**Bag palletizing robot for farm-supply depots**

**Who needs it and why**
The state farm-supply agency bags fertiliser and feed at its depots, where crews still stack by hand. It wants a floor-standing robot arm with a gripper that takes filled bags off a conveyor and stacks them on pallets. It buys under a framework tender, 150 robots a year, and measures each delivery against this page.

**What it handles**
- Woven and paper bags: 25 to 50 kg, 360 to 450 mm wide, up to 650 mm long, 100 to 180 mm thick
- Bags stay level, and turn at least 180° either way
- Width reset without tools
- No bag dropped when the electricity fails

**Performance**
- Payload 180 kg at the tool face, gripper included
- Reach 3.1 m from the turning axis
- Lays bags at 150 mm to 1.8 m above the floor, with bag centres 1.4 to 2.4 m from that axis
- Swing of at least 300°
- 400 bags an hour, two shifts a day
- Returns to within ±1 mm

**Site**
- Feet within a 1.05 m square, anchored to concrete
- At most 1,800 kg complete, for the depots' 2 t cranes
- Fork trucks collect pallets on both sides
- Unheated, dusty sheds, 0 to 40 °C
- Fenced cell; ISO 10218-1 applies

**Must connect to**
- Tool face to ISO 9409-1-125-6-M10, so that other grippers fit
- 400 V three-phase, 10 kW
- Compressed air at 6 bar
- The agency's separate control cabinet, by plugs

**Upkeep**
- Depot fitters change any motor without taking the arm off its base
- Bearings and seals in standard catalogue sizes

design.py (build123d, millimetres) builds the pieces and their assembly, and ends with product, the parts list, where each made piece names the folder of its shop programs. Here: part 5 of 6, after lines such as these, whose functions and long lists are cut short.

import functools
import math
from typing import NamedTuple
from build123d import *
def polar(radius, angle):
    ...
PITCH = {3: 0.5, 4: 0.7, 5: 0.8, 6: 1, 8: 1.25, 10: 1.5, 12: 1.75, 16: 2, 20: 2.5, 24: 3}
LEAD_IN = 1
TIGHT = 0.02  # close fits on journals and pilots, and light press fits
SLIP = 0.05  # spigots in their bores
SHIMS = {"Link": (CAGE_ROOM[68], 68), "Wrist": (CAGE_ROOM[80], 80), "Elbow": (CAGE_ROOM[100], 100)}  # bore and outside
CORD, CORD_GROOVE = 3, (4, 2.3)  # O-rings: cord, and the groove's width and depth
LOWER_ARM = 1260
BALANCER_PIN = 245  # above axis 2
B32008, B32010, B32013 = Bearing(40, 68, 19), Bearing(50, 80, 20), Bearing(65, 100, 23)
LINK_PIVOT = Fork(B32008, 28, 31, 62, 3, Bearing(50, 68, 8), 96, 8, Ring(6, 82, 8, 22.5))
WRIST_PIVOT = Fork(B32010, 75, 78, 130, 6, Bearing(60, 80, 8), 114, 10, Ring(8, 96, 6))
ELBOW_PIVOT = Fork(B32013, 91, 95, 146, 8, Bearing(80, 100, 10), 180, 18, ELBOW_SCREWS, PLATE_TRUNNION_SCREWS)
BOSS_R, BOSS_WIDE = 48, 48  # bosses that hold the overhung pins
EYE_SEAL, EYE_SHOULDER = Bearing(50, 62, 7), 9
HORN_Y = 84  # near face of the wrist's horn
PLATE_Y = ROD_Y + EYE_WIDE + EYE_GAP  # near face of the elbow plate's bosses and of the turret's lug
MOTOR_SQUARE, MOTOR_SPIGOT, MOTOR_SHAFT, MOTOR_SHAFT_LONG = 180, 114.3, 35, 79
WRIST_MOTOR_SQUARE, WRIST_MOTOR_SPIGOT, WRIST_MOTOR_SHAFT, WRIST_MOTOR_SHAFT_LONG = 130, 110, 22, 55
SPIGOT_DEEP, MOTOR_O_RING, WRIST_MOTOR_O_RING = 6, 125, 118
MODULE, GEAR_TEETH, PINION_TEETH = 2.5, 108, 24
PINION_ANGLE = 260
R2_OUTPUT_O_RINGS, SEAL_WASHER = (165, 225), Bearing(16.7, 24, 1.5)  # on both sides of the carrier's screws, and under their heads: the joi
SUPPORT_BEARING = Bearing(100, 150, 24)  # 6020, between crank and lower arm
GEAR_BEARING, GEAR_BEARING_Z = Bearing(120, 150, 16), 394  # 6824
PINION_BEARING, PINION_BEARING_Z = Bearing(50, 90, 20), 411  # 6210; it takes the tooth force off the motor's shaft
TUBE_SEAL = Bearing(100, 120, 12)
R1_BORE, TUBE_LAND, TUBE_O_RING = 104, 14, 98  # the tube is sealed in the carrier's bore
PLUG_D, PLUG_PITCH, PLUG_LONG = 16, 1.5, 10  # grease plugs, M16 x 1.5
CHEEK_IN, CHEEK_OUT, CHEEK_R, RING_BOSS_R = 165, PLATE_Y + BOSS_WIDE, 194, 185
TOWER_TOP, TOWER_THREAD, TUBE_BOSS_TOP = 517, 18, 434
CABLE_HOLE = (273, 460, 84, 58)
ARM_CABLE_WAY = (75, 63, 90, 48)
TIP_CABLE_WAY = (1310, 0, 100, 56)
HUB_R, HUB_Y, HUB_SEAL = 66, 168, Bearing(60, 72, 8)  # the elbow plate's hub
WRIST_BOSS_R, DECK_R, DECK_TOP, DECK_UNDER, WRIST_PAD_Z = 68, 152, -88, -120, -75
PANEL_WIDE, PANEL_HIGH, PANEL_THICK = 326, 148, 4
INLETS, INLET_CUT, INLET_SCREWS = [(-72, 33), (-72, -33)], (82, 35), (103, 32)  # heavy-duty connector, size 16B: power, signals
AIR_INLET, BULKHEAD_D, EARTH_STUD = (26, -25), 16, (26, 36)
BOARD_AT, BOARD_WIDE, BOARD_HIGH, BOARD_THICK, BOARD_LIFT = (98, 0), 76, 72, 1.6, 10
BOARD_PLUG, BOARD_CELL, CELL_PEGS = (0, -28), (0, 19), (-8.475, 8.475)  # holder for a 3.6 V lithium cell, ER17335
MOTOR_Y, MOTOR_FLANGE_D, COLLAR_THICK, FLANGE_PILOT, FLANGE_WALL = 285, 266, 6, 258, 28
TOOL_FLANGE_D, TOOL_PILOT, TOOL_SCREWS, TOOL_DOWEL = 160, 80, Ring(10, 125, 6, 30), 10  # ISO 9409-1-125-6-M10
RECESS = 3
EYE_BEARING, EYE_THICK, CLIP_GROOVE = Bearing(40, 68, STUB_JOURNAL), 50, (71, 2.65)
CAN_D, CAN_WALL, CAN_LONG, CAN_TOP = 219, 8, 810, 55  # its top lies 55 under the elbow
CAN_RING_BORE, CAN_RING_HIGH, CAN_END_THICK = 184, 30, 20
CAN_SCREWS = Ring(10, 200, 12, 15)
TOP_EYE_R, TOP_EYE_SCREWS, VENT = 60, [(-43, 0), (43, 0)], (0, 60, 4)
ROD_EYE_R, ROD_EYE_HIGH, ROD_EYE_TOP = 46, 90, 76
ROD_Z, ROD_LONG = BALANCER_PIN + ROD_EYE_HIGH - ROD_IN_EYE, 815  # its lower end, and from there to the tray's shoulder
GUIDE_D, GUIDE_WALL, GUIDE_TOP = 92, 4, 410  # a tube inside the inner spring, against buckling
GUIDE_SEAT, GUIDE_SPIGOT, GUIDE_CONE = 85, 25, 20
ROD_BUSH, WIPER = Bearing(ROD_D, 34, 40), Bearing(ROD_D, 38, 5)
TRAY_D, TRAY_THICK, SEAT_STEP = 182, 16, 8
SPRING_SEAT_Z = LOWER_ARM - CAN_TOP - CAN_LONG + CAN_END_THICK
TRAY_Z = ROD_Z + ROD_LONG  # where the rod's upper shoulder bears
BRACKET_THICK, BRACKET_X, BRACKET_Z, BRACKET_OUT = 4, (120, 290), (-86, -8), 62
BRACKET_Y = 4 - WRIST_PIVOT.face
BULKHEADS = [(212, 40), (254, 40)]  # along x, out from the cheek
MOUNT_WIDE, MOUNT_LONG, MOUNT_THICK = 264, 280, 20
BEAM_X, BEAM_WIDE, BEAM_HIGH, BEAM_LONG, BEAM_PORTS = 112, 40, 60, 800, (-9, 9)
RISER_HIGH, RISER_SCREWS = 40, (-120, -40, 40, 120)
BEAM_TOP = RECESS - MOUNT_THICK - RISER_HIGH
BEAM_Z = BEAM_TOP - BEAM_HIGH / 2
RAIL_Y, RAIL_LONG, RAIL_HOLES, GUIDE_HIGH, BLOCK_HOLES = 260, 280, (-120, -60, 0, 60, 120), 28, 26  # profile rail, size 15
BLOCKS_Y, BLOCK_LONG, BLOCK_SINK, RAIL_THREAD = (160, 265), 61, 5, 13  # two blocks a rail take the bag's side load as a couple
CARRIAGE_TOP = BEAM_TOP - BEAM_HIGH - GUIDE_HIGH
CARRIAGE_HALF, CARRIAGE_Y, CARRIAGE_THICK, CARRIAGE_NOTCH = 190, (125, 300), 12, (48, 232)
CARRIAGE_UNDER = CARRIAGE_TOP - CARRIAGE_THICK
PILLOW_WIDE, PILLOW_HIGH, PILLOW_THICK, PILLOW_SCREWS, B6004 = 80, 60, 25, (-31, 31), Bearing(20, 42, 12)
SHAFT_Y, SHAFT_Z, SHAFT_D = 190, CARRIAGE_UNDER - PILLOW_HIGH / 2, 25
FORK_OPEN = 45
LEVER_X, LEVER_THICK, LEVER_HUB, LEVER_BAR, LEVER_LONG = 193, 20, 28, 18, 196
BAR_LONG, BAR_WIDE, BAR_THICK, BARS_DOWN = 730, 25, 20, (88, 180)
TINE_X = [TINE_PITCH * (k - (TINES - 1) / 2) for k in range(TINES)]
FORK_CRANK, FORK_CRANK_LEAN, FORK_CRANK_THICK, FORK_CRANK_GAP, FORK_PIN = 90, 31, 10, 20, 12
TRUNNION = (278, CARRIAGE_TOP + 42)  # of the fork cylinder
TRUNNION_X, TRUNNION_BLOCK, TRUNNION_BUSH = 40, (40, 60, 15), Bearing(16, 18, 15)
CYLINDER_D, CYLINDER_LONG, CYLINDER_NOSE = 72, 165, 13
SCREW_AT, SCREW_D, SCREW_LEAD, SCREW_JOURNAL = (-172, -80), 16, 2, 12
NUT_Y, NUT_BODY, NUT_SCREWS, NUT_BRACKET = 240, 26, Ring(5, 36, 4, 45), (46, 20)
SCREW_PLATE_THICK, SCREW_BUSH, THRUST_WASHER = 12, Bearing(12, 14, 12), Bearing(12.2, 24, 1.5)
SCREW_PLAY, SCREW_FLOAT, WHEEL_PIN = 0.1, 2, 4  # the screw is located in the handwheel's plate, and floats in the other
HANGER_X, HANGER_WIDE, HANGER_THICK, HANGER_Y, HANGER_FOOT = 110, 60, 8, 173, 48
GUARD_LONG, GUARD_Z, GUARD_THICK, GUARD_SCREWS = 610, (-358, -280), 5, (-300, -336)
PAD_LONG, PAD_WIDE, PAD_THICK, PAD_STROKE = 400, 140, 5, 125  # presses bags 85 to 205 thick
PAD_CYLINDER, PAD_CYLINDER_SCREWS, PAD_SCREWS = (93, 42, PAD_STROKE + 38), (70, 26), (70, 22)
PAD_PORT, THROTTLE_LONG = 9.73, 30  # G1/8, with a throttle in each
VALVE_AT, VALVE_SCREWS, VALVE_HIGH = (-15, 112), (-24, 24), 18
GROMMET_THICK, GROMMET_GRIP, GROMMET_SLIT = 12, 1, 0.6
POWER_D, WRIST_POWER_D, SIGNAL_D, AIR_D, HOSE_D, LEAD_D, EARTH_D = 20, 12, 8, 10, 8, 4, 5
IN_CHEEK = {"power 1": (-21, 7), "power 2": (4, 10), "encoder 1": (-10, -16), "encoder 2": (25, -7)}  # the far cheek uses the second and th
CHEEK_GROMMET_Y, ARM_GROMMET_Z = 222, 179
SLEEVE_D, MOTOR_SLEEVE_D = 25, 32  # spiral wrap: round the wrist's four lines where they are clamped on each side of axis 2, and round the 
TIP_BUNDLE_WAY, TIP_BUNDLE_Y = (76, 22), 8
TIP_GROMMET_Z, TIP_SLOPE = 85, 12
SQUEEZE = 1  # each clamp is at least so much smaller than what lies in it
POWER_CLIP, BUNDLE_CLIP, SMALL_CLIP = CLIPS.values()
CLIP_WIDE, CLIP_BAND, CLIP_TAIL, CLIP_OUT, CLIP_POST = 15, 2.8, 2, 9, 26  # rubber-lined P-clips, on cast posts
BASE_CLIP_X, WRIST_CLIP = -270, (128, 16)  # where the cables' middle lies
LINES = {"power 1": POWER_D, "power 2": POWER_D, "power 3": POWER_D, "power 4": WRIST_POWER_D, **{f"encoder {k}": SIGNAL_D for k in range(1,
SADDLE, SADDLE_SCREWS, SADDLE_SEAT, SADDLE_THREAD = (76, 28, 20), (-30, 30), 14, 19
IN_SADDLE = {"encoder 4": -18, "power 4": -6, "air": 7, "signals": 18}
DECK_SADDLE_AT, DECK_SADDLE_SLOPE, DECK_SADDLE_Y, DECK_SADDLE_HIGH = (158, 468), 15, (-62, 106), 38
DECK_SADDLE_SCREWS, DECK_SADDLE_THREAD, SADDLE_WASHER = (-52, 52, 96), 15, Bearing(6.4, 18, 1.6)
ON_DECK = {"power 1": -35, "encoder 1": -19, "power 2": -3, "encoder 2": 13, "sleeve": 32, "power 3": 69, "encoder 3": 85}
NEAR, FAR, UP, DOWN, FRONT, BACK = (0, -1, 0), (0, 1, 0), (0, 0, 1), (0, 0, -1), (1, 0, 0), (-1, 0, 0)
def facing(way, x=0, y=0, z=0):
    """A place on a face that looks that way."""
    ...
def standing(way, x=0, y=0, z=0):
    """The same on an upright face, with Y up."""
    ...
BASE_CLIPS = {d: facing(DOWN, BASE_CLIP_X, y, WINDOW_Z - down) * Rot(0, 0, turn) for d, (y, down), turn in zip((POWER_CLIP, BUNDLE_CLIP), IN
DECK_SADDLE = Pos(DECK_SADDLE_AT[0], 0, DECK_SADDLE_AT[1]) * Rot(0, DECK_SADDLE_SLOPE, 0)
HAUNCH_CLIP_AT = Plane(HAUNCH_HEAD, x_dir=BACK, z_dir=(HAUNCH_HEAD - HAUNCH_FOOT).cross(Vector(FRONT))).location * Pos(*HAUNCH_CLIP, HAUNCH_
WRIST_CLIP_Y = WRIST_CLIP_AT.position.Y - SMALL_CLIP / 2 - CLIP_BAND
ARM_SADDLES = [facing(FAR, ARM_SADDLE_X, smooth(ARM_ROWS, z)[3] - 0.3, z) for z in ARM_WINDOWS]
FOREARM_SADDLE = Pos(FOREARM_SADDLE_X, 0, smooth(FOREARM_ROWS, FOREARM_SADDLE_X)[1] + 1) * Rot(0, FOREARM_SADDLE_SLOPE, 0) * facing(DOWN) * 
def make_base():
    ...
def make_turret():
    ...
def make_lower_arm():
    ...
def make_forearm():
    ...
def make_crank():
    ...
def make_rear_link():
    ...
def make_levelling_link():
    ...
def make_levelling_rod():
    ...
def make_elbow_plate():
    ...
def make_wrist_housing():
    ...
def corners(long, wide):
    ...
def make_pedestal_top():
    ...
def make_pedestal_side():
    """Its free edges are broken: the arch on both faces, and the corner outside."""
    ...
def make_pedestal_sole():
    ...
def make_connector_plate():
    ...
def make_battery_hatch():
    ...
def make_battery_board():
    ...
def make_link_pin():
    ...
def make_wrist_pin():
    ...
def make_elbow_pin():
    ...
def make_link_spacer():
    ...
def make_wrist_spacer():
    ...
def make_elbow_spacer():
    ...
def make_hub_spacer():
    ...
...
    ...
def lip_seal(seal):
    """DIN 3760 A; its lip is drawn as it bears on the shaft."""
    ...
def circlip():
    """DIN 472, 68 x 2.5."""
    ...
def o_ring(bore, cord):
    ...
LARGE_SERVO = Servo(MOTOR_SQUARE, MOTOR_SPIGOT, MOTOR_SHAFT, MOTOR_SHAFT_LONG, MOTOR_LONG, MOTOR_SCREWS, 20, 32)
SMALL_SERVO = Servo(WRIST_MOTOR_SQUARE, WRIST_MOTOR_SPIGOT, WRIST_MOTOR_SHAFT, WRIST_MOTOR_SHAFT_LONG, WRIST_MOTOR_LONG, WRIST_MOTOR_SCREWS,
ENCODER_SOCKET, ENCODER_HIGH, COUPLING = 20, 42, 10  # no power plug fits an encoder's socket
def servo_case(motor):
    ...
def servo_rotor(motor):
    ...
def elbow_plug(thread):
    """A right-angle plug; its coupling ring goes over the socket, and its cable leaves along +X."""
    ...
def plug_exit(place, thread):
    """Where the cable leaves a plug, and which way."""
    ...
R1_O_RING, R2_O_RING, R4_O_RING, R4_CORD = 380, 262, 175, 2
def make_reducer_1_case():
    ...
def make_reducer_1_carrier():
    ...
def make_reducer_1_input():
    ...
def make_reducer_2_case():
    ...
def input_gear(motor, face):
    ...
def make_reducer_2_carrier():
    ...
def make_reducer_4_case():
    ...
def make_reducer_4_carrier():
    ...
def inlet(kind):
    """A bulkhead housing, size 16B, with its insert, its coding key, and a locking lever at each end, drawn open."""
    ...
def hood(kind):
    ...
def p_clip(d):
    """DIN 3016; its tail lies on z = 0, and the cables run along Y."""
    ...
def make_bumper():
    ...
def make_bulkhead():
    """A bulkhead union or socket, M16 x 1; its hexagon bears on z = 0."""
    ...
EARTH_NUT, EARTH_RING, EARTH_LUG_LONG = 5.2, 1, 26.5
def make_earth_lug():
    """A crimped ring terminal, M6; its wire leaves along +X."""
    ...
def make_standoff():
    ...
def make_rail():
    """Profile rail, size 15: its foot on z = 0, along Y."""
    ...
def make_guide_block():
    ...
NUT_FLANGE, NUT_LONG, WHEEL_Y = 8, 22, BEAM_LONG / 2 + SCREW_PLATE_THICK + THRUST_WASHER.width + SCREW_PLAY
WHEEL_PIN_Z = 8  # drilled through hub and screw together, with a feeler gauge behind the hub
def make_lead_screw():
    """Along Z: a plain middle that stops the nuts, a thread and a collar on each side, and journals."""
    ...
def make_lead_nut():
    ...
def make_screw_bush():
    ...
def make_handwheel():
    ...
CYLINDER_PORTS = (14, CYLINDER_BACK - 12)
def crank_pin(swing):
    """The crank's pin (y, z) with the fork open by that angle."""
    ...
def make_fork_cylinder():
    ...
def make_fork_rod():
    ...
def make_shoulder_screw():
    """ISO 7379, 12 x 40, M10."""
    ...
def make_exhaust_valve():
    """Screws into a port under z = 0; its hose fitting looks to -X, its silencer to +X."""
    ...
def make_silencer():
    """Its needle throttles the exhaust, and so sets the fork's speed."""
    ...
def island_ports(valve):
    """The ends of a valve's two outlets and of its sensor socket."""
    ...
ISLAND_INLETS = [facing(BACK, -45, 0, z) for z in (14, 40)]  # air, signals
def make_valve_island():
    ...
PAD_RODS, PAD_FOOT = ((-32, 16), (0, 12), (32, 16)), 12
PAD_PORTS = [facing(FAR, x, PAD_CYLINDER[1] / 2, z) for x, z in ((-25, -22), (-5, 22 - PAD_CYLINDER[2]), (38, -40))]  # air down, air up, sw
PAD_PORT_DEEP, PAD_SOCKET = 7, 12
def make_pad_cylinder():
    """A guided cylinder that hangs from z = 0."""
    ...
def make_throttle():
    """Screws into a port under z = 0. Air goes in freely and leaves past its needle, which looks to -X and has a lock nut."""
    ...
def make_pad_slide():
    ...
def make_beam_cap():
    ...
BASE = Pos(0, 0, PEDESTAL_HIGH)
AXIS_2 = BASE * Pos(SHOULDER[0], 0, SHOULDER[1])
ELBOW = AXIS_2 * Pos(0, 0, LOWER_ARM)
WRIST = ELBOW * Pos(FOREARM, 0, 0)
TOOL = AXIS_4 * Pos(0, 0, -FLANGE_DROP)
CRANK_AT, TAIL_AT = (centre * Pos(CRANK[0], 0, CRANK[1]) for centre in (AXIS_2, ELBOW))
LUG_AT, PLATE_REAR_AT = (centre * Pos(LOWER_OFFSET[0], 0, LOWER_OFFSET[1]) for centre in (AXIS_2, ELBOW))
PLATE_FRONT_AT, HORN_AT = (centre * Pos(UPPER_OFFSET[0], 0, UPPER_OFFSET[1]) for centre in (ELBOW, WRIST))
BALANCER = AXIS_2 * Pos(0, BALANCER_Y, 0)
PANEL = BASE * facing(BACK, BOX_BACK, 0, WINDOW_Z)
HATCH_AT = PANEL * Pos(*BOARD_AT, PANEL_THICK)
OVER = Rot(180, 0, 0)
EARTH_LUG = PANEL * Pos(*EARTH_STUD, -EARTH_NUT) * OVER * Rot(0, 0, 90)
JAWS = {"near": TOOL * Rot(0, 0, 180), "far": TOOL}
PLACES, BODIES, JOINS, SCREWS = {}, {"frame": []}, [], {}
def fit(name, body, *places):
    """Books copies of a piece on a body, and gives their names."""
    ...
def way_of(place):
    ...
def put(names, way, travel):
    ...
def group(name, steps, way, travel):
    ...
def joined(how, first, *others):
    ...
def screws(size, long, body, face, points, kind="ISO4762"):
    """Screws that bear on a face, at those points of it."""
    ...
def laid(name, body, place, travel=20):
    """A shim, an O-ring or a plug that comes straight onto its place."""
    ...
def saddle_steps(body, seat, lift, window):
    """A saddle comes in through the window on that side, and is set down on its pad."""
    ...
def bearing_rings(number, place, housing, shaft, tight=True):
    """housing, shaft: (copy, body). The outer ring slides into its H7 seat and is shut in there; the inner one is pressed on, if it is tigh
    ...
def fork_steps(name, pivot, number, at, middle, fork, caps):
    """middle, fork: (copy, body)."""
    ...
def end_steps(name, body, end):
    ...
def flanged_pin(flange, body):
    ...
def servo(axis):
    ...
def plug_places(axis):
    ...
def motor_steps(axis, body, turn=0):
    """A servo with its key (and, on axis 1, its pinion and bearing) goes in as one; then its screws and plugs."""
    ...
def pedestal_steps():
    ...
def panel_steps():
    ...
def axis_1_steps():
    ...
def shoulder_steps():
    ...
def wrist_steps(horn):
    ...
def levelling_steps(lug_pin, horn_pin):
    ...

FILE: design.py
def balancer_steps(lower_pin):
    floor, lid = BALANCER * Pos(0, 0, SPRING_SEAT_Z), BALANCER * Pos(0, 0, LOWER_ARM - CAN_TOP - CAN_END_THICK)
    top, bottom = BALANCER * facing(NEAR, z=LOWER_ARM), BALANCER * facing(NEAR, z=BALANCER_PIN)
    tube = fit("Can tube", "can", floor * Pos(0, 0, CAN_RING_HIGH))
    rings = fit("Can ring", "can", floor * Pos(0, 0, CAN_RING_HIGH) * OVER, lid * Pos(0, 0, -CAN_RING_HIGH))
    joined("weld", tube, rings)  # MAG single-bevel butt welds, dressed flush
    plate, top_eye, rod_eye = fit("Can floor", "can", floor), fit("Top eye", "can", top), fit("Rod eye", "balancer rod", bottom)
    guide, head = fit("Guide tube", "can", floor * Pos(0, 0, GUIDE_FOOT)), fit("Rod guide", "can", floor * Pos(0, 0, GUIDE_HEAD))
    bushes = fit("Rod bush", "can", *[floor * Pos(0, 0, top - LEAD_IN - ROD_BUSH.width) for top in (GUIDE_FOOT + GUIDE_SPIGOT, GUIDE_TOP)])
    wiper = fit("Rod wiper", "can", floor * facing(DOWN, z=WIPER_SEAT - CAN_END_THICK))
    post = [put(plate, UP, 10), put(joined("press", bushes[:1], plate), UP, 50), put(joined("press", wiper, plate), DOWN, 15), put(joined("press", guide, plate), UP, 35),
            put(joined("press", head, guide), UP, 35), put(joined("press", bushes[1:], head), UP, 50)]
    rod = [put(fit("Balancer rod", "balancer rod", BALANCER * Pos(0, 0, ROD_Z)), UP, 10), put(fit("Eye nut", "balancer rod", BALANCER * Pos(0, 0, BALANCER_PIN + ROD_EYE_HIGH)), DOWN, 95), put(rod_eye, DOWN, 40)]
    # The tray goes on under a guarded press, against 2.3 kN. When the press lets go, the eye nut stops on the floor and holds the springs, so the lid goes on unloaded.
    # That nut then jacks the eyes the last 2 mm apart for hanging, and is run back to lock the eye.
    steps = [*group("can", [put(tube, UP, 10), put(rings[:1], DOWN, 20), put(rings[1:], UP, 20)], UP, 10), *group("can floor", post, DOWN, 460),
             screws(10, 35, "can", floor * facing(DOWN, z=-CAN_END_THICK), CAN_SCREWS), put(fit("Inner spring", "can", floor * Pos(0, 0, SEAT_STEP)), UP, 790), put(fit("Outer spring", "can", floor), UP, 790),
             *group("balancer rod", rod, DOWN, 800), put(fit("Spring tray", "balancer rod", BALANCER * Pos(0, 0, TRAY_Z)), UP, 80),
             put(fit("Rod nut", "balancer rod", BALANCER * Pos(0, 0, TRAY_Z + TRAY_HIGH)), UP, 45),
             *group("can lid", [put(fit("Can lid", "can", lid), UP, 10), put(top_eye, UP, 10), screws(12, 45, "can", lid * facing(DOWN, z=-4), TOP_EYE_SCREWS)], UP, 30),
             screws(10, 30, "can", lid * Pos(0, 0, CAN_END_THICK - 7), CAN_SCREWS)]
    ends = []
    for place, eye, pin in ((top, (top_eye, "can"), (["Balancer trunnion-1"], "lower arm")), (bottom, (rod_eye, "balancer rod"), lower_pin)):
        clip = fit("Circlip", eye[1], place * Pos(0, 0, EYE_BEARING.width / 2 + 0.05))
        steps += [put(bearing_rings("NNF5008", place * Pos(0, 0, -EYE_BEARING.width / 2), eye, pin), NEAR, 55), put(joined("snap", clip, eye[0]), NEAR, 15)]
        ends += end_steps("End washer", pin[1], place * Pos(0, 0, EYE_BEARING.width / 2))
    return [*group("balancer", steps, NEAR, 70), *ends]


def fork_frame(side):
    return JAWS[side] * Pos(0, SHAFT_Y, SHAFT_Z) * Rot(FORK_OPEN, 0, 0) * Plane.YZ.location


def cylinder_frame(side):
    y, z = crank_pin(FORK_OPEN)
    return JAWS[side] * Pos(0, *TRUNNION) * Rot(math.degrees(math.atan2(TRUNNION[1] - z, TRUNNION[0] - y)), 0, 0)


def fork_unit(side):
    body, frame, jaw = f"{side} fork", fork_frame(side), JAWS[side]
    shaft = fit("Fork shaft", body, frame)
    steps = [put(shaft, UP, 10), put(fit("Crank key", body, frame), frame * facing(FRONT), 15)]
    for end in (-1, 1):
        crank = frame * Pos(0, 0, end * (FORK_CRANK_GAP + FORK_CRANK_THICK) / 2 - FORK_CRANK_THICK / 2)
        lever, outward = frame * Pos(0, 0, end * (LEVER_X + LEVER_THICK / 2) - LEVER_THICK / 2), jaw * facing((end, 0, 0))
        seat = jaw * standing((-end, 0, 0), end * (CARRIAGE_HALF - PILLOW_THICK), SHAFT_Y, SHAFT_Z)
        pillow = fit("Pillow block", f"{side} carriage", seat)
        steps += [put(fit("Fork crank", body, crank), outward, 220), screws(5, 10, body, crank * facing(NEAR, 0, TIGHT - SHAFT_D / 2 - 10, FORK_CRANK_THICK / 2), [(0, 0)], "ISO4026"),
                  put(bearing_rings(6004, seat * Pos(0, 0, -B6004.width - 1), (pillow, f"{side} carriage"), (shaft, body), False), outward, 60), put(pillow, outward, 60),
                  put(fit("Lever key", body, lever * Pos(0, 0, LEVER_THICK / 2)), frame * facing(FRONT), 15), put(fit("Fork lever", body, lever), outward, 30),
                  screws(6, 16, body, lever * facing(BACK, -SHAFT_JOURNAL / 2 - 16, 0, LEVER_THICK / 2), [(0, 0)], "ISO4026")]
    return steps


def tine_steps(side):
    body, frame = f"{side} fork", fork_frame(side)
    bars = [frame * facing(FRONT, LEVER_IN, -down, 0) * Rot(0, 0, 90) for down in BARS_DOWN]
    comb = [put(fit("Tine", body, *[frame * Pos(0, 0, x) for x in TINE_X]), UP, 10), put(fit("Tine bar", body, *bars), bars[0], 20),
            *[screws(6, 20, body, bar * Pos(0, 0, -9), [(x, 0) for x in TINE_X]) for bar in bars]]
    return [*group(f"{side} tines", comb, bars[0] * OVER, 20), *[screws(8, 35, body, bar * Pos(0, 0, LEVER_BAR), [(x, 0) for x in LEVER_SCREWS]) for bar in bars]]


def guard_steps(side):
    body, jaw = f"{side} carriage", JAWS[side]
    hangers = [jaw * facing(NEAR, x, HANGER_Y, CARRIAGE_UNDER) * Rot(0, 0, 180) for x in (-HANGER_X, HANGER_X)]
    guard = jaw * standing(NEAR, y=HANGER_Y - HANGER_THICK)
    skirt = [put(fit("Hanger", body, *hangers), UP, 10), put(fit("Side guard", body, guard), guard, 10), screws(5, 12, body, guard * Pos(0, 0, GUARD_THICK), GUARD_HOLES, "ISO10642")]
    return [*group(f"{side} guard", skirt, DOWN, 30), screws(6, 18, body, jaw * facing(DOWN, z=CARRIAGE_UNDER - HANGER_THICK), [(x, -y) for x, y in HANGER_SCREWS])]


def valve_places(side):
    return [cylinder_frame(side) * Pos(0, y, CYLINDER_D / 2) * Rot(0, 0, 180 * (side == "near")) for y in CYLINDER_PORTS]


def jaw_unit(side):
    body, jaw, frame = f"{side} carriage", JAWS[side], cylinder_frame(side)
    under, flip = jaw * facing(DOWN, z=CARRIAGE_UNDER), lambda holes: [(x, -y) for x, y in holes]
    cylinder = [put(fit("Fork cylinder", f"{side} cylinder", frame) + fit("Fork cylinder rod", f"{side} piston", frame), UP, 10)]
    for place in valve_places(side):
        cylinder += [put(fit("Exhaust valve", f"{side} cylinder", place), place, 10), put(fit("Silencer", f"{side} cylinder", place * facing(FRONT, 24, 0, 22)), place * facing(FRONT), 15)]
    for end in (-1, 1):
        foot, outward = jaw * standing((-end, 0, 0), end * TRUNNION_X, TRUNNION[0], CARRIAGE_TOP), jaw * facing((end, 0, 0))
        post, bush = fit("Trunnion block", body, foot), fit("Trunnion bush", body, foot * Pos(0, TRUNNION[1] - CARRIAGE_TOP, -TRUNNION_BUSH.width))
        cylinder += group(f"{side} trunnion {end + 1}", [put(post, UP, 10), put(joined("press", bush, post), foot, 25)], outward, 25)
    bracket_x = SCREW_AT[0] * (1 if side == "far" else -1)
    pin = fork_frame(side) * Pos(*CRANK_PIN, FORK_CRANK_GAP / 2 + FORK_CRANK_THICK)
    pin_end = pin * Pos(0, 0, -FORK_CRANK_GAP - 2 * FORK_CRANK_THICK) * OVER
    return [put(fit("Carriage", body, jaw * Pos(0, 0, CARRIAGE_TOP)), UP, 10), *group(f"{side} cylinder", cylinder, UP, 30), screws(6, 22, body, under, flip(TRUNNION_HOLES)),
            put(fit("Nut bracket", body, jaw * standing(NEAR, bracket_x, NUT_Y + NUT_BRACKET[1], SCREW_AT[1])), UP, 20),
            screws(6, 22, body, under, flip([(x, y) for x, y in NUT_BRACKET_HOLES if x * bracket_x > 0])), *group(f"{side} fork", fork_unit(side), DOWN, 120),
            screws(8, 25, body, jaw * Pos(0, 0, CARRIAGE_TOP), PILLOW_HOLES), put(fit("Shoulder screw", f"{side} fork", pin), pin, 65), put(fit("Pin nut", f"{side} fork", pin_end), pin_end, 25)]


LEAD_SCREW = TOOL * facing(FAR, SCREW_AT[0], 0, SCREW_AT[1])
PAD_TOP = TOOL * Pos(0, 0, RECESS - MOUNT_THICK)
ISLAND = TOOL * Pos(*VALVE_AT, RECESS)


def nut_screw_steps(body, face):
    """A lead nut's screws come in from the rear, above and below the lead screw."""
    steps = []
    for side in (1, -1):
        pair = [p for p in NUT_SCREWS.points() if side * ((face * Pos(*p)).position - face.position).Z > 0]
        steps.append({"put": screws(5, 16, body, face, pair)["put"], "path": [[25 * v for v in way_of(face)], [0, 0, 8 * side], [-300, 0, 0]]})
    return steps


def gripper_steps():
    beams = fit("Beam", "tool", *[TOOL * Pos(x, 0, BEAM_Z) for x in (-BEAM_X, BEAM_X)])
    cylinder = [put(fit("Pad cylinder", "tool", PAD_TOP) + fit("Pad slide", "pad", PAD_TOP), UP, 10), *[laid("Throttle", "tool", PAD_TOP * port) for port in PAD_PORTS[:2]]]
    steps = [put(beams, UP, 10), put(fit("Riser", "tool", *[TOOL * Pos(x, 0, BEAM_TOP + RISER_HIGH / 2) for x in (-BEAM_X, BEAM_X)]), UP, 20), put(fit("Mount plate", "tool", TOOL), UP, 20),
             screws(6, 70, "tool", TOOL * Pos(0, 0, RECESS), RISER_HOLES), *group("pad cylinder", cylinder, DOWN, 110),
             screws(6, 20, "tool", TOOL * Pos(0, 0, -6.5), corners(*PAD_CYLINDER_SCREWS)), put(fit("Valve island", "tool", ISLAND), UP, 10),
             screws(4, 60, "tool", ISLAND * Pos(0, 0, 3 * VALVE_HIGH), [(x, 0) for x in VALVE_SCREWS])]
    for side, jaw in JAWS.items():
        for x in (-BEAM_X, BEAM_X):
            rail = jaw * facing(DOWN, x, RAIL_Y, BEAM_TOP - BEAM_HIGH)
            runners, seat = fit("Guide block", f"{side} carriage", *[rail * Pos(0, RAIL_Y - y, 0) for y in BLOCKS_Y]), rail * Pos(0, 0, 9.5)
            covered = [y for y in RAIL_HOLES if any(abs(RAIL_Y - y - block_y) < BLOCK_LONG / 2 for block_y in BLOCKS_Y)]
            steps += [put(fit("Rail", "tool", rail) + runners, DOWN, 20), screws(4, 20, "tool", seat, [(0, y) for y in RAIL_HOLES if y not in covered]),
                      screws(4, 20, "tool", seat, [(0, y) for y in covered]) | {"aside": {runner: [40 * v for v in way_of(jaw * facing(FAR))] for runner in runners}}]
    nuts = {side: TOOL * facing(way, SCREW_AT[0], way[1] * NUT_Y, SCREW_AT[1]) for side, way in (("near", NEAR), ("far", FAR))}
    screw = fit("Lead screw", "lead screw", LEAD_SCREW) + [fit("Lead nut", f"{side} carriage", place)[0] for side, place in nuts.items()]
    steps += [*group("far jaw", jaw_unit("far"), DOWN, 120), put(screw, NEAR, 220), *group("near jaw", jaw_unit("near"), NEAR, 320)]
    for (side, place), way in zip(nuts.items(), (NEAR, FAR)):
        end = TOOL * facing(NEAR, -BEAM_X, way[1] * BEAM_LONG / 2 + SCREW_PLATE_THICK * (way == FAR), BEAM_Z)
        plate, bush = fit("Screw plate", "tool", end), fit("Screw bush", "tool", TOOL * facing(way, SCREW_AT[0], way[1] * BEAM_LONG / 2, SCREW_AT[1]))
        steps += [screws(4, 12, f"{side} carriage", JAWS[side] * facing(DOWN, z=CARRIAGE_UNDER + BLOCK_SINK), [(x, -y) for x, y in BLOCK_SCREWS]), *tine_steps(side), *guard_steps(side),
                  *nut_screw_steps(f"{side} carriage", place * Pos(0, 0, -NUT_FLANGE) * OVER),
                  *group(f"{side} screw plate", [put(plate, UP, 10), put(joined("press", bush, plate), place * OVER, 20)], way, 55),
                  screws(6, 25, "tool", TOOL * facing(way, -BEAM_X, way[1] * (BEAM_LONG / 2 + SCREW_PLATE_THICK), BEAM_Z), [(0, z) for z in BEAM_PORTS]),
                  put(joined("press", fit("Beam cap", "tool", TOOL * facing(way, BEAM_X, way[1] * BEAM_LONG / 2, BEAM_Z)), beams[1:]), way, 15)]
    wheel, pad = LEAD_SCREW * Pos(0, 0, WHEEL_Y), PAD_TOP * Pos(0, 0, -PAD_CYLINDER[2] - 2 - PAD_FOOT - PAD_THICK)
    handwheel = fit("Handwheel", "lead screw", wheel)
    pin = joined("press", fit("Handwheel pin", "lead screw", wheel * facing(FRONT, -15, 0, WHEEL_PIN_Z)), handwheel, screw[:1])
    steps += [laid("Thrust washer", "tool", LEAD_SCREW * Pos(0, 0, BEAM_LONG / 2 + SCREW_PLATE_THICK), 35), put(handwheel, FAR, 35), put(pin, BACK, 40)]
    return [*group("gripper", steps, DOWN, 30), screws(10, 35, "tool", PAD_TOP * OVER, TOOL_SCREWS), put(fit("Pad", "pad", pad), DOWN, 20), screws(6, 16, "pad", pad * OVER, corners(*PAD_SCREWS), "ISO10642")]


TIP_GROMMET = ELBOW * Pos(*TIP_CABLE_WAY[:2], TIP_GROMMET_Z) * Rot(0, TIP_SLOPE, 0) * Pos(0, 0, -GROMMET_THICK / 2)
BALANCER_FLANGE = AXIS_2 * facing(FAR, 0, BOSS_WIDE - CHEEK_OUT, BALANCER_PIN)
LUG_FLANGE, HORN_FLANGE = LUG_AT * facing(NEAR, y=PLATE_Y), HORN_AT * facing(NEAR, y=HORN_Y)


def assembly_order():
    (balancer_pin, near_pin), (lug_pin, far_pin), (horn_pin, horn) = flanged_pin(BALANCER_FLANGE, "turret"), flanged_pin(LUG_FLANGE, "turret"), flanged_pin(HORN_FLANGE, "wrist")
    forearm, link = (fit("Forearm", "forearm", ELBOW), "forearm"), (fit("Rear link", "rear link", CRANK_AT), "rear link")
    mesh = (PINION_ANGLE + 180 + 180 / PINION_TEETH) % (360 / PINION_TEETH)
    return [*pedestal_steps(), *axis_1_steps(), *near_pin, *far_pin, *shoulder_steps(),
            put(forearm[0], UP, 240), put(joined("press", fit("Tip grommet", "forearm", TIP_GROMMET), forearm[0]), UP, 35), *saddle_steps("forearm", ELBOW * FOREARM_SADDLE, 43, NEAR),
            *fork_steps("Elbow", ELBOW_PIVOT, 32013, ELBOW, forearm, (["Lower arm-1"], "lower arm"), ("Balancer trunnion", "Plate trunnion")),
            put(link[0], BACK, 160), *fork_steps("Link", LINK_PIVOT, 32008, CRANK_AT, link, (["Crank-1"], "crank"), ["Link cap"] * 2),
            *fork_steps("Link", LINK_PIVOT, 32008, TAIL_AT, link, forearm, ["Link cap"] * 2), *motor_steps(1, "turret", mesh),
            *wrist_steps(horn), *fork_steps("Wrist", WRIST_PIVOT, 32010, WRIST, forearm, (["Wrist housing-1"], "wrist"), ["Wrist cap"] * 2),
            *levelling_steps(lug_pin, horn_pin), *balancer_steps(balancer_pin), *panel_steps(), *gripper_steps()]


def copies(name, shape):
    return [place * shape for place in PLACES[name]]


# ======================================================================== Cables and hoses
# All ten lines through axis 1 are torsion-rated robot cables and hose. From the clips in the base they hang in a loop inside the pedestal and rise straight up the axis.
# Between those clips and the saddle on the turret's deck they are neither tied nor wrapped, so that each twists along all that length.
# Each cable's place across its inlet, round its clip in the base (degrees), and in the cable tube
INLET_Y = {"power 1": -26, "power 2": -6, "power 4": 10, "power 3": 26, "signals": -30, "encoder 1": -20, "encoder 2": -10, "encoder 3": 0, "encoder 4": 10, "battery": 28}
IN_CLIP = {"power 3": 28, "power 4": 96, "power 1": 164, "power 2": 276, "encoder 4": 14, "encoder 3": 70, "encoder 1": 126, "signals": 182, "encoder 2": 238, "air": 306}
IN_TUBE = {"power 1": (-2, -29), "power 2": (19, -3), "power 3": (17, 22), "power 4": (-20, -24), "signals": (-35, -3), "air": (-12, 22),
           "encoder 1": (-11, -9), "encoder 2": (9, 10), "encoder 3": (-28, 13), "encoder 4": (-24, 22)}
# Each line's corners in the twist loop, behind the pedestal's apron: x where it turns down, x where it turns toward the axis, and how far under the base
IN_LOOP = {"power 1": (-85, -250, 260), "power 2": (-100, -275, 265), "power 3": (-80, -245, 255), "power 4": (-75, -220, 245), "signals": (-35, -155, 205), "air": (-70, -180, 235),
           "encoder 1": (-25, -145, 200), "encoder 2": (-95, -150, 215), "encoder 3": (-55, -150, 200), "encoder 4": (-60, -165, 215)}
IN_BUNDLE = {"power 4": 120, "air": 300, "encoder 4": 220, "signals": 20}  # the wrist's lines, packed: round their middle (degrees)
RATED_TORSION = 360  # degrees a metre, either way
SLEEVE_BEND = 100  # the widest radius of a sleeve, and of the lines in it
SLEEVE_REACH = 18  # from the middle of a clamp at axis 2 to the end of its sleeve
MOTOR_LOOP = [(172, -311, 470), (20, -305, 420), (-88, -300, 462), (-96, -297, 560)]


def on(body, place, *points):
    return [(body, (place * Pos(*point)).position) for point in points]


def socket_end(body, place, straight):
    """The last two corners of a cable that ends square on that face."""
    return on(body, place, (0, 0, straight), (0, 0, 0))


def plug_end(axis, which, straight):
    start, way = plug_exit(plug_places(axis)[which], ENCODER_SOCKET if which else servo(axis).power)
    return [("wrist" if axis == 4 else "turret", start + way * far) for far in (straight, 0)]


def cable(d, corners, finish="black rubber", widest=8):
    """Straight between its corners and bent round each, as widely as there is room, up to that many diameters."""
    points = [point for _, point in corners]
    ways, runs = zip(*[((b - a).normalized(), (b - a).length) for a, b in zip(points, points[1:])])
    turns = [0, *[math.tan(math.radians(a.get_angle(b)) / 2) for a, b in zip(ways, ways[1:])], 0]
    nodes = [(corners[0][0], points[0], ways[0])]
    for k in range(1, len(ways)):
        back = turns[k] * min(widest * d, *[runs[i] / (turns[i] + turns[i + 1] + 1e-9) for i in (k - 1, k)])
        nodes += [(corners[k][0], points[k] - ways[k - 1] * back, ways[k - 1]), (corners[k][0], points[k] + ways[k] * back, ways[k])]
    nodes = [a for a, b in zip(nodes, [*nodes[1:], corners[-1]]) if (a[1] - b[1]).length > 0.5] + [(corners[-1][0], points[-1], ways[-1])]
    return {"d": d, "finish": finish, "through": [[body, [round(v, 2) for v in at], [round(v, 4) for v in way]] for body, at, way in nodes]}


def torsion_line(d, corners, kind="robot cable", **more):
    """A line that axis 1 twists."""
    return {"bought": f"{kind}, PUR, {d} across, rated for a torsion of +/-{RATED_TORSION} degrees a metre", **cable(d, corners, **more)}


def inlet_end(name):
    x, y = AIR_INLET if name == "air" else INLETS[not name.startswith("power")]
    return PANEL * facing(DOWN, x + INLET_Y.get(name, 0), y, PANEL_THICK - (30 if name == "air" else 12))


def through_base(name):
    """From the inlet through its clip under the drum, down through the pedestal's opening, and round the twist loop to the foot of its run up axis 1."""
    (x, y), d = IN_TUBE[name], POWER_CLIP if "power" in name else BUNDLE_CLIP
    (across, up), clip = polar((d - LINES[name]) / 2, IN_CLIP[name]), BASE_CLIPS[d].position
    held = [(clip.X + along, clip.Y + across, clip.Z + up) for along in (-36, *[-CLIP_WIDE / 2] * (name == "air"), CLIP_WIDE / 2)]
    down, back, drop = IN_LOOP[name]
    loop = [(down, clip.Y + across, clip.Z + up), (back, clip.Y + across, -drop), (x, y, -drop)]
    return [*socket_end("frame", inlet_end(name), 30)[::-1], *on("frame", BASE, *held, *loop)]


def in_groove(name, reach=30):
    """Down through its groove in the deck's saddle, that far to each side of its middle."""
    return on("turret", BASE * DECK_SADDLE * Pos(0, ON_DECK[name], (LINES[name] - SQUEEZE) / 2), (-reach, 0, 0), (reach, 0, 0))


def to_deck(name, onward=None):
    """From the inlet, out of the cable tube and over into the deck's saddle; a line of the sleeve goes on by its own corners."""
    onward = onward or in_groove(name)
    (x, y), entry = IN_TUBE[name], onward[0][1] - BASE.position
    top = entry.Z + (entry.X - x) * math.tan(math.radians(DECK_SADDLE_SLOPE))
    return [*through_base(name), *on("turret", BASE, (x, y, TUBE_BOSS_TOP - 10), (x, y, top)), *onward]


def through_cheek(way, side, *out):
    """Straight through that way of a cheek's grommet, between those distances from the middle."""
    x, z = (a + b for a, b in zip(CABLE_HOLE, IN_CHEEK[way]))
    return on("turret", BASE, *[(x, side * y, z) for y in out])


def beside(*stretches):
    """A line's corners. Each stretch has those of a bundle, and the line's place to the left of them and across the robot."""
    way = [(body, p, place) for stretch, place in stretches for body, p in stretch]
    flat = [Vector(p.X, 0, p.Z) for _, p, _ in way]
    normals = [(b - a).normalized().cross(Vector(FAR)) for a, b in zip(flat, flat[1:])]
    mitres = [(a + b) / (1 + a.dot(b)) for a, b in zip(normals[:1] + normals, normals + normals[-1:])]
    return [(body, p + mitre * left + Vector(FAR) * across) for (body, p, (left, across)), mitre in zip(way, mitres)]


def motor_loop(name):
    """Motor 1's two cables lie side by side in their sleeve, the power cable inside the bend."""
    return beside((on("turret", BASE, *MOTOR_LOOP), (-SIGNAL_D / 2 if "power" in name else POWER_D / 2, 0)))

def into_arm(before):
    """From that far before the clip on the haunch, through it and through the arm's grommet."""
    clip = AXIS_2 * HAUNCH_CLIP_AT * Pos(0, 0, BUNDLE_CLIP / 2 + CLIP_BAND)
    return [*on("lower arm", clip, (0, -before, 0), (0, 55, 0)), *on("lower arm", AXIS_2, (*ARM_CABLE_WAY[:2], ARM_GROMMET_Z + 22))]


def round_shoulder():
    """The way of the wrist's lines from the deck's saddle round the crank's barrel, in the lane between the dogs, and into the arm.

    They lie free for 550, so that they stay off the barrel with the arm leaning back; leaning far forward, their polyurethane sheaths rest on the tray's rounded lip.
    They are wrapped only in the clamps: between them each bends by itself, the thickest on four diameters or more."""
    return [*in_groove("sleeve"), *on("turret", AXIS_2, (50, 18, -226), (160, 0, -120)), *on("lower arm", AXIS_2, (172, -4, 10)), *into_arm(52)]


def along_arms(name):
    """Through the sleeve, up the lower arm, past the elbow's hub, along the forearm and over the wrist pivot.

    Two saddles hold it in the lower arm, one in the forearm and a clip on the wrist; between them it is longer than the joints take up."""
    def packed(twist):
        return polar((SMALL_CLIP - LINES[name]) / 2, IN_BUNDLE[name] + twist)

    groove, lift = IN_SADDLE[name], SADDLE_SEAT + (LINES[name] - SQUEEZE) / 2
    in_saddles = [(seat * Pos(0, along, 0)).position for seat in ARM_SADDLES for along in (50, -64)]
    on_floor = sorted(tuple((FOREARM_SADDLE * Pos(0, along, 0)).position) for along in (-44, 44))
    line = beside(([*round_shoulder(), *on("lower arm", AXIS_2, (*ARM_CABLE_WAY[:2], ARM_GROMMET_Z + 54))], packed(180)), (on("lower arm", AXIS_2, *in_saddles), (-groove, -lift)),
                  (on("lower arm", AXIS_2, (44, 0, 1056)), packed(165)), (on("lower arm", AXIS_2, (42, 0, 1140)), packed(150)), (on("forearm", ELBOW, (70, 0, 0)), packed(120)),
                  (on("forearm", ELBOW, (68, 0, 135), (250, 48, 160), (450, -46, 140)), packed(90)), (on("forearm", ELBOW, *on_floor), (lift, groove)),
                  ([*on("forearm", ELBOW, (900, 0, 100), (1116, 0, 58), (1235, TIP_BUNDLE_Y, 54), (1356, TIP_BUNDLE_Y, 104), (1460, 26, 92)),
                    *on("wrist", WRIST, *[(WRIST_CLIP[0], WRIST_CLIP_Y, z) for z in (76, WRIST_CLIP[1])], (WRIST_CLIP[0], WRIST_CLIP_Y - 7, -42), (250, WRIST_CLIP_Y - 4, -42))], packed(90)))
    return to_deck(name, line[:-1])


def bulkhead_end(k, top, straight):
    x, out = BULKHEADS[k]
    return socket_end("wrist", WRIST * facing(UP if top else DOWN, x, BRACKET_Y - out, BRACKET_Z[1] + (26 if top else -30)), straight)


def gripper_hoses():
    """Two hoses and a twin switch lead from each valve to its cylinder."""
    lines, yellow = [], "#d9b52a plastic"
    for k, port in enumerate(PAD_PORTS):
        outlet, end = ISLAND * island_ports(0)[k], PAD_TOP * port * Pos(0, 0, PAD_SOCKET if k == 2 else THROTTLE_LONG)
        x, y, _ = end.position - TOOL.position
        under = on("tool", TOOL, (x, 162, -62 if k else -39), *[(x, y + 37, -62)] * (k == 1))
        lines.append(cable(LEAD_D if k == 2 else 6, [*socket_end("tool", outlet, 25)[::-1], *under, *socket_end("tool", end, 37 if k == 1 else 30)], "black rubber" if k == 2 else yellow))
    for side, valve in (("near", 1), ("far", 2)):
        body, ports, sign = f"{side} cylinder", [ISLAND * port for port in island_ports(valve)], 1 if side == "far" else -1
        for k, place in enumerate(valve_places(side)):
            y = (place.position - TOOL.position).Y
            way = [(-62 - 12 * k, 180 + 12 * k, -36), (-62 - 12 * k, -150 - 60 * k, -36), (-150 - 30 * k, -200 - 100 * k, 6 - 12 * k), (-140 - 30 * k, y, -2)] if side == "near" else [(-120 - 20 * k, 185, 8 + 14 * k), (-170 - 34 * k, y, 0)]
            lines.append(cable(HOSE_D, [*socket_end("tool", ports[k], 44 + 12 * k)[::-1], *on("tool", TOOL, *way[:-1]), *on(body, TOOL, way[-1]), *socket_end(body, place * facing(BACK, -38, 0, 22), 30)], yellow))
        switch = cylinder_frame(side) * facing(UP, CYLINDER_D / 2 - 1, 48, 4.5) * Pos(2, 0, 0)
        way = [(70, 170, -30), (70, -170, -30), (0, -230, 20)] if side == "near" else [(110, 260, 30)]
        lines.append(cable(LEAD_D, [*socket_end("tool", ports[2], 30)[::-1], *on("tool", TOOL, *way), *socket_end(body, switch, 110)]))
    return lines


def service_loop(k, d):
    """From the wrist's bracket to the valves: a metre, which axis 4 winds round the flange at the ends of its range."""
    inlet, out = ISLAND * ISLAND_INLETS[k], 14 * k
    way = on("tool", TOOL, (-135 - out, -110 - 2 * out, 45 - out), (-135 - out, 100, 78), (-85, 380 + out, 42 + out), (-170, 380 + out, 36 + out), (-165 - out, VALVE_AT[1], (inlet.position - TOOL.position).Z))
    return cable(d, [*bulkhead_end(k, False, 120 + 2 * out)[::-1], *way, *socket_end("tool", inlet, 0)[1:]])


def harness():
    board = HATCH_AT * OVER * Pos(*BOARD_PLUG, BOARD_LIFT + BOARD_THICK)
    earth = PANEL * facing(DOWN, INLETS[0][0] + 34, INLETS[0][1] + 12, PANEL_THICK - 12)
    return [
        torsion_line(POWER_D, [*to_deck("power 1"), *through_cheek("power 1", -1, 70, 312), *motor_loop("power 1"), *plug_end(1, 0, 42)], widest=SLEEVE_BEND / POWER_D),
        torsion_line(POWER_D, [*to_deck("power 2"), *through_cheek("power 2", -1, 40, 285), *plug_end(2, 0, 48)]),
        torsion_line(POWER_D, [*to_deck("power 3"), *through_cheek("power 2", 1, 100, 285), *plug_end(3, 0, 48)]),
        torsion_line(SIGNAL_D, [*to_deck("encoder 1"), *through_cheek("encoder 1", -1, 60, 311), *motor_loop("encoder 1"), *plug_end(1, 1, 55)], widest=SLEEVE_BEND / SIGNAL_D),
        torsion_line(SIGNAL_D, [*to_deck("encoder 2"), *through_cheek("encoder 2", -1, 10, 290), *on("turret", BASE, (CABLE_HOLE[0] + 52, -400, 560)), *plug_end(2, 1, 36)]),
        torsion_line(SIGNAL_D, [*to_deck("encoder 3"), *through_cheek("encoder 2", 1, 100, 290), *on("turret", BASE, (CABLE_HOLE[0] + 52, 400, 560)), *plug_end(3, 1, 36)]),
        torsion_line(WRIST_POWER_D, [*along_arms("power 4"), *on("wrist", WRIST, (346, 76, -50)), *plug_end(4, 0, 45)], widest=SLEEVE_BEND / WRIST_POWER_D),
        torsion_line(SIGNAL_D, [*along_arms("encoder 4"), *on("wrist", WRIST, (372, 73, -41)), *plug_end(4, 1, 50)], widest=SLEEVE_BEND / SIGNAL_D),
        torsion_line(AIR_D, [*along_arms("air"), *on("wrist", WRIST, (440, 81, -41), (435, 10, 185)), *bulkhead_end(0, True, 160)], "robot air hose", widest=SLEEVE_BEND / AIR_D),
        torsion_line(SIGNAL_D, [*along_arms("signals"), *on("wrist", WRIST, (456, 85, -48), (446, 0, 170)), *bulkhead_end(1, True, 140)], widest=SLEEVE_BEND / SIGNAL_D),
        *[service_loop(k, d) for k, d in enumerate((AIR_D, SIGNAL_D))],
        cable(EARTH_D, [*socket_end("frame", EARTH_LUG * facing(FRONT, EARTH_LUG_LONG, 0, 2.8), 22)[::-1], *on("frame", PANEL, (EARTH_STUD[0], -12, -48)), *socket_end("frame", earth, 44)], "#6fae2e plastic"),
        cable(5, [*socket_end("frame", inlet_end("battery"), 60)[::-1], *on("frame", PANEL, (10, 12, -150), (130, 20, -150)), *socket_end("frame", board, 60)], "grey plastic"),  # with 150 of slack, for the hatch
        *gripper_hoses(),
        *[cable(d, way, "black plastic", SLEEVE_BEND / d) for d, way in ((SLEEVE_D, in_groove("sleeve", SLEEVE_REACH)), (SLEEVE_D, into_arm(SLEEVE_REACH)), (MOTOR_SLEEVE_D, on("turret", BASE, *MOTOR_LOOP)))],
    ]


if __name__ == "__main__":
    order = assembly_order()
    assembly = Compound(children=[
        *copies("Flanged pin", make_flanged_pin()),  # Flanged pin
        *copies("Forearm", make_forearm()),  # Forearm
        *copies("Rear link", make_rear_link()),  # Rear link
        *copies("Pedestal top", make_pedestal_top()),  # Pedestal top
        *copies("Pedestal sole", make_pedestal_sole()),  # Pedestal sole
        *copies("Pedestal side", make_pedestal_side()),  # Pedestal side
        *copies("Turret", make_turret()),  # Turret
        *copies("Centre gear", make_centre_gear()),  # Centre gear
        *copies("Stop pin", make_stop_pin()),  # Stop pin
        *copies("Cheek grommet", make_cheek_grommet()),  # Cheek grommet
        *copies("Cable tube", make_cable_tube()),  # Cable tube
        *copies("Tube liner", make_tube_liner()),  # Tube liner
        *copies("Cable saddle", make_cable_saddle()),  # Cable saddle
        *copies("Deck saddle", make_deck_saddle()),  # Deck saddle
        *copies("Base", make_base()),  # Base
        *copies("Lower arm", make_lower_arm()),  # Lower arm
        *copies("Crank", make_crank()),  # Crank
        *copies("Arm grommet", make_arm_grommet()),  # Arm grommet
        *copies("Motor flange", make_motor_flange()),  # Motor flange
        *copies("Far motor flange", make_far_motor_flange()),  # Far motor flange
        *copies("Reducer ring", make_reducer_ring()),  # Reducer ring
        *copies("Tip grommet", make_tip_grommet()),  # Tip grommet
        *copies("Elbow pin", make_elbow_pin()),  # Elbow pin
        *copies("Elbow spacer", make_elbow_spacer()),  # Elbow spacer
        *copies("Balancer trunnion", make_balancer_trunnion()),  # Balancer trunnion
        *copies("Plate trunnion", make_plate_trunnion()),  # Plate trunnion
        *copies("Link pin", make_link_pin()),  # Link pin
        *copies("Link spacer", make_link_spacer()),  # Link spacer
        *copies("Link cap", make_link_cap()),  # Link cap
        *copies("Pinion", make_pinion()),  # Pinion
        *copies("Wrist housing", make_wrist_housing()),  # Wrist housing
        *copies("Tool flange", make_tool_flange()),  # Tool flange
        *copies("Hose bracket", make_hose_bracket()),  # Hose bracket
        *copies("Wrist pin", make_wrist_pin()),  # Wrist pin
        *copies("Wrist spacer", make_wrist_spacer()),  # Wrist spacer
        *copies("Wrist cap", make_wrist_cap()),  # Wrist cap
        *copies("Levelling rod", make_levelling_rod()),  # Levelling rod
        *copies("Elbow plate", make_elbow_plate()),  # Elbow plate
        *copies("Levelling link", make_levelling_link()),  # Levelling link
        *copies("End plate", make_end_plate()),  # End plate
        *copies("Eye cap", make_eye_cap()),  # Eye cap
        *copies("Hub spacer", make_hub_spacer()),  # Hub spacer
        *copies("End washer", make_end_washer()),  # End washer
        *copies("Can tube", make_can_tube()),  # Can tube
        *copies("Can ring", make_can_ring()),  # Can ring
        *copies("Can floor", make_can_floor()),  # Can floor
        *copies("Top eye", make_top_eye()),  # Top eye
        *copies("Rod eye", make_rod_eye()),  # Rod eye
        *copies("Rod guide", make_rod_guide()),  # Rod guide
        *copies("Guide tube", make_guide_tube()),  # Guide tube
        *copies("Eye nut", make_eye_nut()),  # Eye nut
        *copies("Inner spring", make_inner_spring()),  # Inner spring
        *copies("Outer spring", make_outer_spring()),  # Outer spring
        *copies("Balancer rod", make_balancer_rod()),  # Balancer rod
        *copies("Spring tray", make_spring_tray()),  # Spring tray
        *copies("Can lid", make_can_lid()),  # Can lid
        *copies("Connector plate", make_connector_plate()),  # Connector plate
        *copies("Battery hatch", make_battery_hatch()),  # Battery hatch
        *copies("Battery board", make_battery_board()),  # Battery board
        *copies("Beam", make_beam()),  # Beam
        *copies("Riser", make_riser()),  # Riser
        *copies("Mount plate", make_mount_plate()),  # Mount plate
        *copies("Trunnion block", make_trunnion_block()),  # Trunnion block
        *copies("Hanger", make_hanger()),  # Hanger
        *copies("Side guard", make_side_guard()),  # Side guard
        *copies("Carriage", make_carriage()),  # Carriage
        *copies("Nut bracket", make_nut_bracket()),  # Nut bracket
        *copies("Fork shaft", make_fork_shaft()),  # Fork shaft
        *copies("Pillow block", make_pillow_block()),  # Pillow block
        *copies("Fork crank", make_fork_crank()),  # Fork crank
        *copies("Fork lever", make_fork_lever()),  # Fork lever
        *copies("Tine", make_tine()),  # Tine
        *copies("Tine bar", make_tine_bar()),  # Tine bar
        *copies("Screw plate", make_screw_plate()),  # Screw plate
        *copies("Pad", make_pad()),  # Pad
        *copies("Reducer 1 case", make_reducer_1_case()),  # Reducer 1 case
        *copies("Reducer 1 carrier", make_reducer_1_carrier()),  # Reducer 1 carrier
        *copies("Reducer 1 input", make_reducer_1_input()),  # Reducer 1 input
        *copies("Reducer 1 O-ring", o_ring(R1_O_RING, CORD)),  # Reducer 1 O-ring
        *copies("Bearing 6824 outer", race(GEAR_BEARING, True)),  # Bearing 6824 outer
        *copies("Bearing 6824 inner", race(GEAR_BEARING, False)),  # Bearing 6824 inner
        *copies("Saddle washer", ring(*SADDLE_WASHER)),  # Saddle washer
        *copies("Bumper", make_bumper()),  # Bumper
        *copies("Cable clip", p_clip(BUNDLE_CLIP)),  # Cable clip
        *copies("Power clip", p_clip(POWER_CLIP)),  # Power clip
        *copies("Wrist clip", p_clip(SMALL_CLIP)),  # Wrist clip
        *copies("Round foot pin", locating_pin(False)),  # Round foot pin
        *copies("Diamond foot pin", locating_pin(True)),  # Diamond foot pin
        *copies("Grease plug", set_screw(PLUG_D, PLUG_LONG)),  # Grease plug
        *copies("Tube O-ring", o_ring(TUBE_O_RING, CORD)),  # Tube O-ring
        *copies("Tube seal", lip_seal(TUBE_SEAL)),  # Tube seal
        *copies("Base bolt", cap_screw(24, 65)),  # Base bolt
        *copies("Bearing 6020 outer", race(SUPPORT_BEARING, True)),  # Bearing 6020 outer
        *copies("Bearing 6020 inner", race(SUPPORT_BEARING, False)),  # Bearing 6020 inner
        *copies("Bearing 6210 outer", race(PINION_BEARING, True)),  # Bearing 6210 outer
        *copies("Bearing 6210 inner", race(PINION_BEARING, False)),  # Bearing 6210 inner
        *copies("Reducer 2 case", make_reducer_2_case()),  # Reducer 2 case
        *copies("Reducer 2 carrier", make_reducer_2_carrier()),  # Reducer 2 carrier
        *copies("Reducer 2 input", input_gear(LARGE_SERVO, MOTOR_Y)),  # Reducer 2 input
        *copies("Reducer 2 O-ring", o_ring(R2_O_RING, CORD)),  # Reducer 2 O-ring
        *copies("Inner output O-ring", o_ring(R2_OUTPUT_O_RINGS[0], CORD)),  # Inner output O-ring
        *copies("Outer output O-ring", o_ring(R2_OUTPUT_O_RINGS[1], CORD)),  # Outer output O-ring
        *copies("Seal washer", ring(*SEAL_WASHER)),  # Seal washer
        *copies("Servo case", servo_case(LARGE_SERVO)),  # Servo case
        *copies("Servo rotor", servo_rotor(LARGE_SERVO)),  # Servo rotor
        *copies("Servo key", key_shape(MOTOR_SHAFT)),  # Servo key
        *copies("Servo O-ring", o_ring(MOTOR_O_RING, CORD)),  # Servo O-ring
        *copies("Power plug", elbow_plug(LARGE_SERVO.power)),  # Power plug
        *copies("Small plug", elbow_plug(SMALL_SERVO.power)),  # Small plug
        *copies("Encoder plug", elbow_plug(ENCODER_SOCKET)),  # Encoder plug
        *copies("Elbow seal", lip_seal(ELBOW_PIVOT.seal)),  # Elbow seal
        *copies("Bearing 32013 outer", taper_outer(B32013)),  # Bearing 32013 outer
        *copies("Bearing 32013 inner", taper_inner(B32013)),  # Bearing 32013 inner
        *copies("Elbow shim", shim(*SHIMS["Elbow"])),  # Elbow shim
        *copies("Link seal", lip_seal(LINK_PIVOT.seal)),  # Link seal
        *copies("Bearing 32008 outer", taper_outer(B32008)),  # Bearing 32008 outer
        *copies("Bearing 32008 inner", taper_inner(B32008)),  # Bearing 32008 inner
        *copies("Link shim", shim(*SHIMS["Link"])),  # Link shim
        *copies("Reducer 4 case", make_reducer_4_case()),  # Reducer 4 case
        *copies("Reducer 4 carrier", make_reducer_4_carrier()),  # Reducer 4 carrier
        *copies("Reducer 4 input", input_gear(SMALL_SERVO, WRIST_PAD_Z)),  # Reducer 4 input
        *copies("Reducer 4 O-ring", o_ring(R4_O_RING, R4_CORD)),  # Reducer 4 O-ring
        *copies("Dowel", dowel(TOOL_DOWEL, 24)),  # Dowel
        *copies("Wrist servo case", servo_case(SMALL_SERVO)),  # Wrist servo case
        *copies("Wrist servo rotor", servo_rotor(SMALL_SERVO)),  # Wrist servo rotor
        *copies("Wrist servo key", key_shape(WRIST_MOTOR_SHAFT)),  # Wrist servo key
        *copies("Wrist servo O-ring", o_ring(WRIST_MOTOR_O_RING, CORD)),  # Wrist servo O-ring
        *copies("Air bulkhead", make_bulkhead()),  # Air bulkhead
        *copies("Bulkhead nut", nut(BULKHEAD_D, 19, 5)),  # Bulkhead nut
        *copies("Signal bulkhead", make_bulkhead()),  # Signal bulkhead
        *copies("Wrist seal", lip_seal(WRIST_PIVOT.seal)),  # Wrist seal
        *copies("Bearing 32010 outer", taper_outer(B32010)),  # Bearing 32010 outer
        *copies("Bearing 32010 inner", taper_inner(B32010)),  # Bearing 32010 inner
        *copies("Wrist shim", shim(*SHIMS["Wrist"])),  # Wrist shim
        *copies("Eye seal", lip_seal(EYE_SEAL)),  # Eye seal
        *copies("Hub seal", lip_seal(HUB_SEAL)),  # Hub seal
        *copies("Rod nut", lock_nut(20, 30, 18, 24)),  # Rod nut
        *copies("Rod bush", ring(ROD_BUSH.bore + SLIP, *ROD_BUSH[1:])),  # Rod bush
        *copies("Rod wiper", lip_seal(WIPER)),  # Rod wiper
        *copies("Circlip", circlip()),  # Circlip
        *copies("Bearing NNF5008 outer", race(EYE_BEARING, True)),  # Bearing NNF5008 outer
        *copies("Bearing NNF5008 inner", race(EYE_BEARING, False)),  # Bearing NNF5008 inner
        *copies("Earth nut", nut(6, 10, EARTH_NUT)),  # Earth nut
        *copies("Earth lug", make_earth_lug()),  # Earth lug
        *copies("Earth lock nut", lock_nut(6, 10, EARTH_NUT, 7)),  # Earth lock nut
        *copies("Standoff", make_standoff()),  # Standoff
        *copies("Inlet", inlet("power")),  # Inlet
        *copies("Hood", hood("power")),  # Hood
        *copies("Signal inlet", inlet("signals")),  # Signal inlet
        *copies("Signal hood", hood("signals")),  # Signal hood
        *copies("Pad cylinder", make_pad_cylinder()),  # Pad cylinder
        *copies("Pad slide", make_pad_slide()),  # Pad slide
        *copies("Throttle", make_throttle()),  # Throttle
        *copies("Valve island", make_valve_island()),  # Valve island
        *copies("Guide block", make_guide_block()),  # Guide block
        *copies("Rail", make_rail()),  # Rail
        *copies("Lead screw", make_lead_screw()),  # Lead screw
        *copies("Lead nut", make_lead_nut()),  # Lead nut
        *copies("Fork cylinder", make_fork_cylinder()),  # Fork cylinder
        *copies("Fork cylinder rod", make_fork_rod()),  # Fork cylinder rod
        *copies("Exhaust valve", make_exhaust_valve()),  # Exhaust valve
        *copies("Silencer", make_silencer()),  # Silencer
        *copies("Trunnion bush", ring(*TRUNNION_BUSH)),  # Trunnion bush
        *copies("Crank key", key_shape(SHAFT_D)),  # Crank key
        *copies("Bearing 6004 outer", race(B6004, True)),  # Bearing 6004 outer
        *copies("Bearing 6004 inner", race(B6004, False)),  # Bearing 6004 inner
        *copies("Lever key", key_shape(B6004.bore)),  # Lever key
        *copies("Shoulder screw", make_shoulder_screw()),  # Shoulder screw
        *copies("Pin nut", lock_nut(10, 16, 8.4, 11.4)),  # Pin nut
        *copies("Screw bush", make_screw_bush()),  # Screw bush
        *copies("Beam cap", make_beam_cap()),  # Beam cap
        *copies("Handwheel", make_handwheel()),  # Handwheel
        *copies("Handwheel pin", dowel(WHEEL_PIN, 30)),  # Handwheel pin
        *copies("Thrust washer", ring(*THRUST_WASHER)),  # Thrust washer
        *copies("Screw M3x6", cap_screw(3, 6)),  # Screw M3x6
        *copies("Screw M4x8", cap_screw(4, 8)),  # Screw M4x8
        *copies("Screw M4x10", cap_screw(4, 10)),  # Screw M4x10
        *copies("Screw M4x12", cap_screw(4, 12)),  # Screw M4x12
        *copies("Screw M4x20", cap_screw(4, 20)),  # Screw M4x20
        *copies("Screw M4x60", cap_screw(4, 60)),  # Screw M4x60
        *copies("Set screw M5x10", set_screw(5, 10)),  # Set screw M5x10
        *copies("Countersunk screw M5x12", countersunk_screw(5, 12)),  # Countersunk screw M5x12
        *copies("Screw M5x16", cap_screw(5, 16)),  # Screw M5x16
        *copies("Screw M6x10", cap_screw(6, 10)),  # Screw M6x10
        *copies("Screw M6x12", cap_screw(6, 12)),  # Screw M6x12
        *copies("Screw M6x14", cap_screw(6, 14)),  # Screw M6x14
        *copies("Set screw M6x16", set_screw(6, 16)),  # Set screw M6x16
        *copies("Countersunk screw M6x16", countersunk_screw(6, 16)),  # Countersunk screw M6x16
        *copies("Screw M6x18", cap_screw(6, 18)),  # Screw M6x18
        *copies("Screw M6x20", cap_screw(6, 20)),  # Screw M6x20
        *copies("Screw M6x22", cap_screw(6, 22)),  # Screw M6x22
        *copies("Screw M6x25", cap_screw(6, 25)),  # Screw M6x25
        *copies("Countersunk screw M6x30", countersunk_screw(6, 30)),  # Countersunk screw M6x30
        *copies("Screw M6x50", cap_screw(6, 50)),  # Screw M6x50
        *copies("Screw M6x70", cap_screw(6, 70)),  # Screw M6x70
        *copies("Screw M8x16", cap_screw(8, 16)),  # Screw M8x16
        *copies("Screw M8x20", cap_screw(8, 20)),  # Screw M8x20
        *copies("Screw M8x25", cap_screw(8, 25)),  # Screw M8x25
        *copies("Screw M8x30", cap_screw(8, 30)),  # Screw M8x30
        *copies("Screw M8x35", cap_screw(8, 35)),  # Screw M8x35
        *copies("Screw M8x40", cap_screw(8, 40)),  # Screw M8x40
        *copies("Screw M10x25", cap_screw(10, 25)),  # Screw M10x25
        *copies("Countersunk screw M10x25", countersunk_screw(10, 25)),  # Countersunk screw M10x25
        *copies("Screw M10x30", cap_screw(10, 30)),  # Screw M10x30
        *copies("Screw M10x35", cap_screw(10, 35)),  # Screw M10x35
        *copies("Screw M10x40", cap_screw(10, 40)),  # Screw M10x40
        *copies("Screw M12x35", cap_screw(12, 35)),  # Screw M12x35
        *copies("Screw M12x45", cap_screw(12, 45)),  # Screw M12x45
        *copies("Screw M12x60", cap_screw(12, 60)),  # Screw M12x60
        *copies("Screw M16x55", cap_screw(16, 55)),  # Screw M16x55
        *copies("Screw M16x120", cap_screw(16, 120)),  # Screw M16x120
    ])

    def made(name, material, finish, **more):
        return {name: {"folder": name.lower().replace(" ", "_"), "material": material, "finish": finish, **more}}

    def bought(name, sold_as, material, finish, grams, **more):
        return {name: {"bought": sold_as, "material": material, "finish": finish, "grams": grams, **more}}

    def thread(size, place, long, pitch=None, male=False):
        return {"male": male, "d": size, "pitch": pitch or PITCH[size], "from": list(place.position), "to": list((place * Pos(0, 0, -long)).position)}

    def threads(size, places, long, pitch=None):
        return [thread(size, place, long, pitch) for place in places]

    def bearing(number, sold_as, outer, inner):
        return bought(f"Bearing {number} outer", sold_as, "bearing steel 100Cr6", "ground steel", outer) | bought(f"Bearing {number} inner", sold_as, "bearing steel 100Cr6", "ground steel", inner)

    def seal(name, size, grams):
        return bought(name, f"rotary shaft seal {size.bore} x {size.outer} x {size.width}, type A, nbr", "rubber NBR", "black rubber", grams)
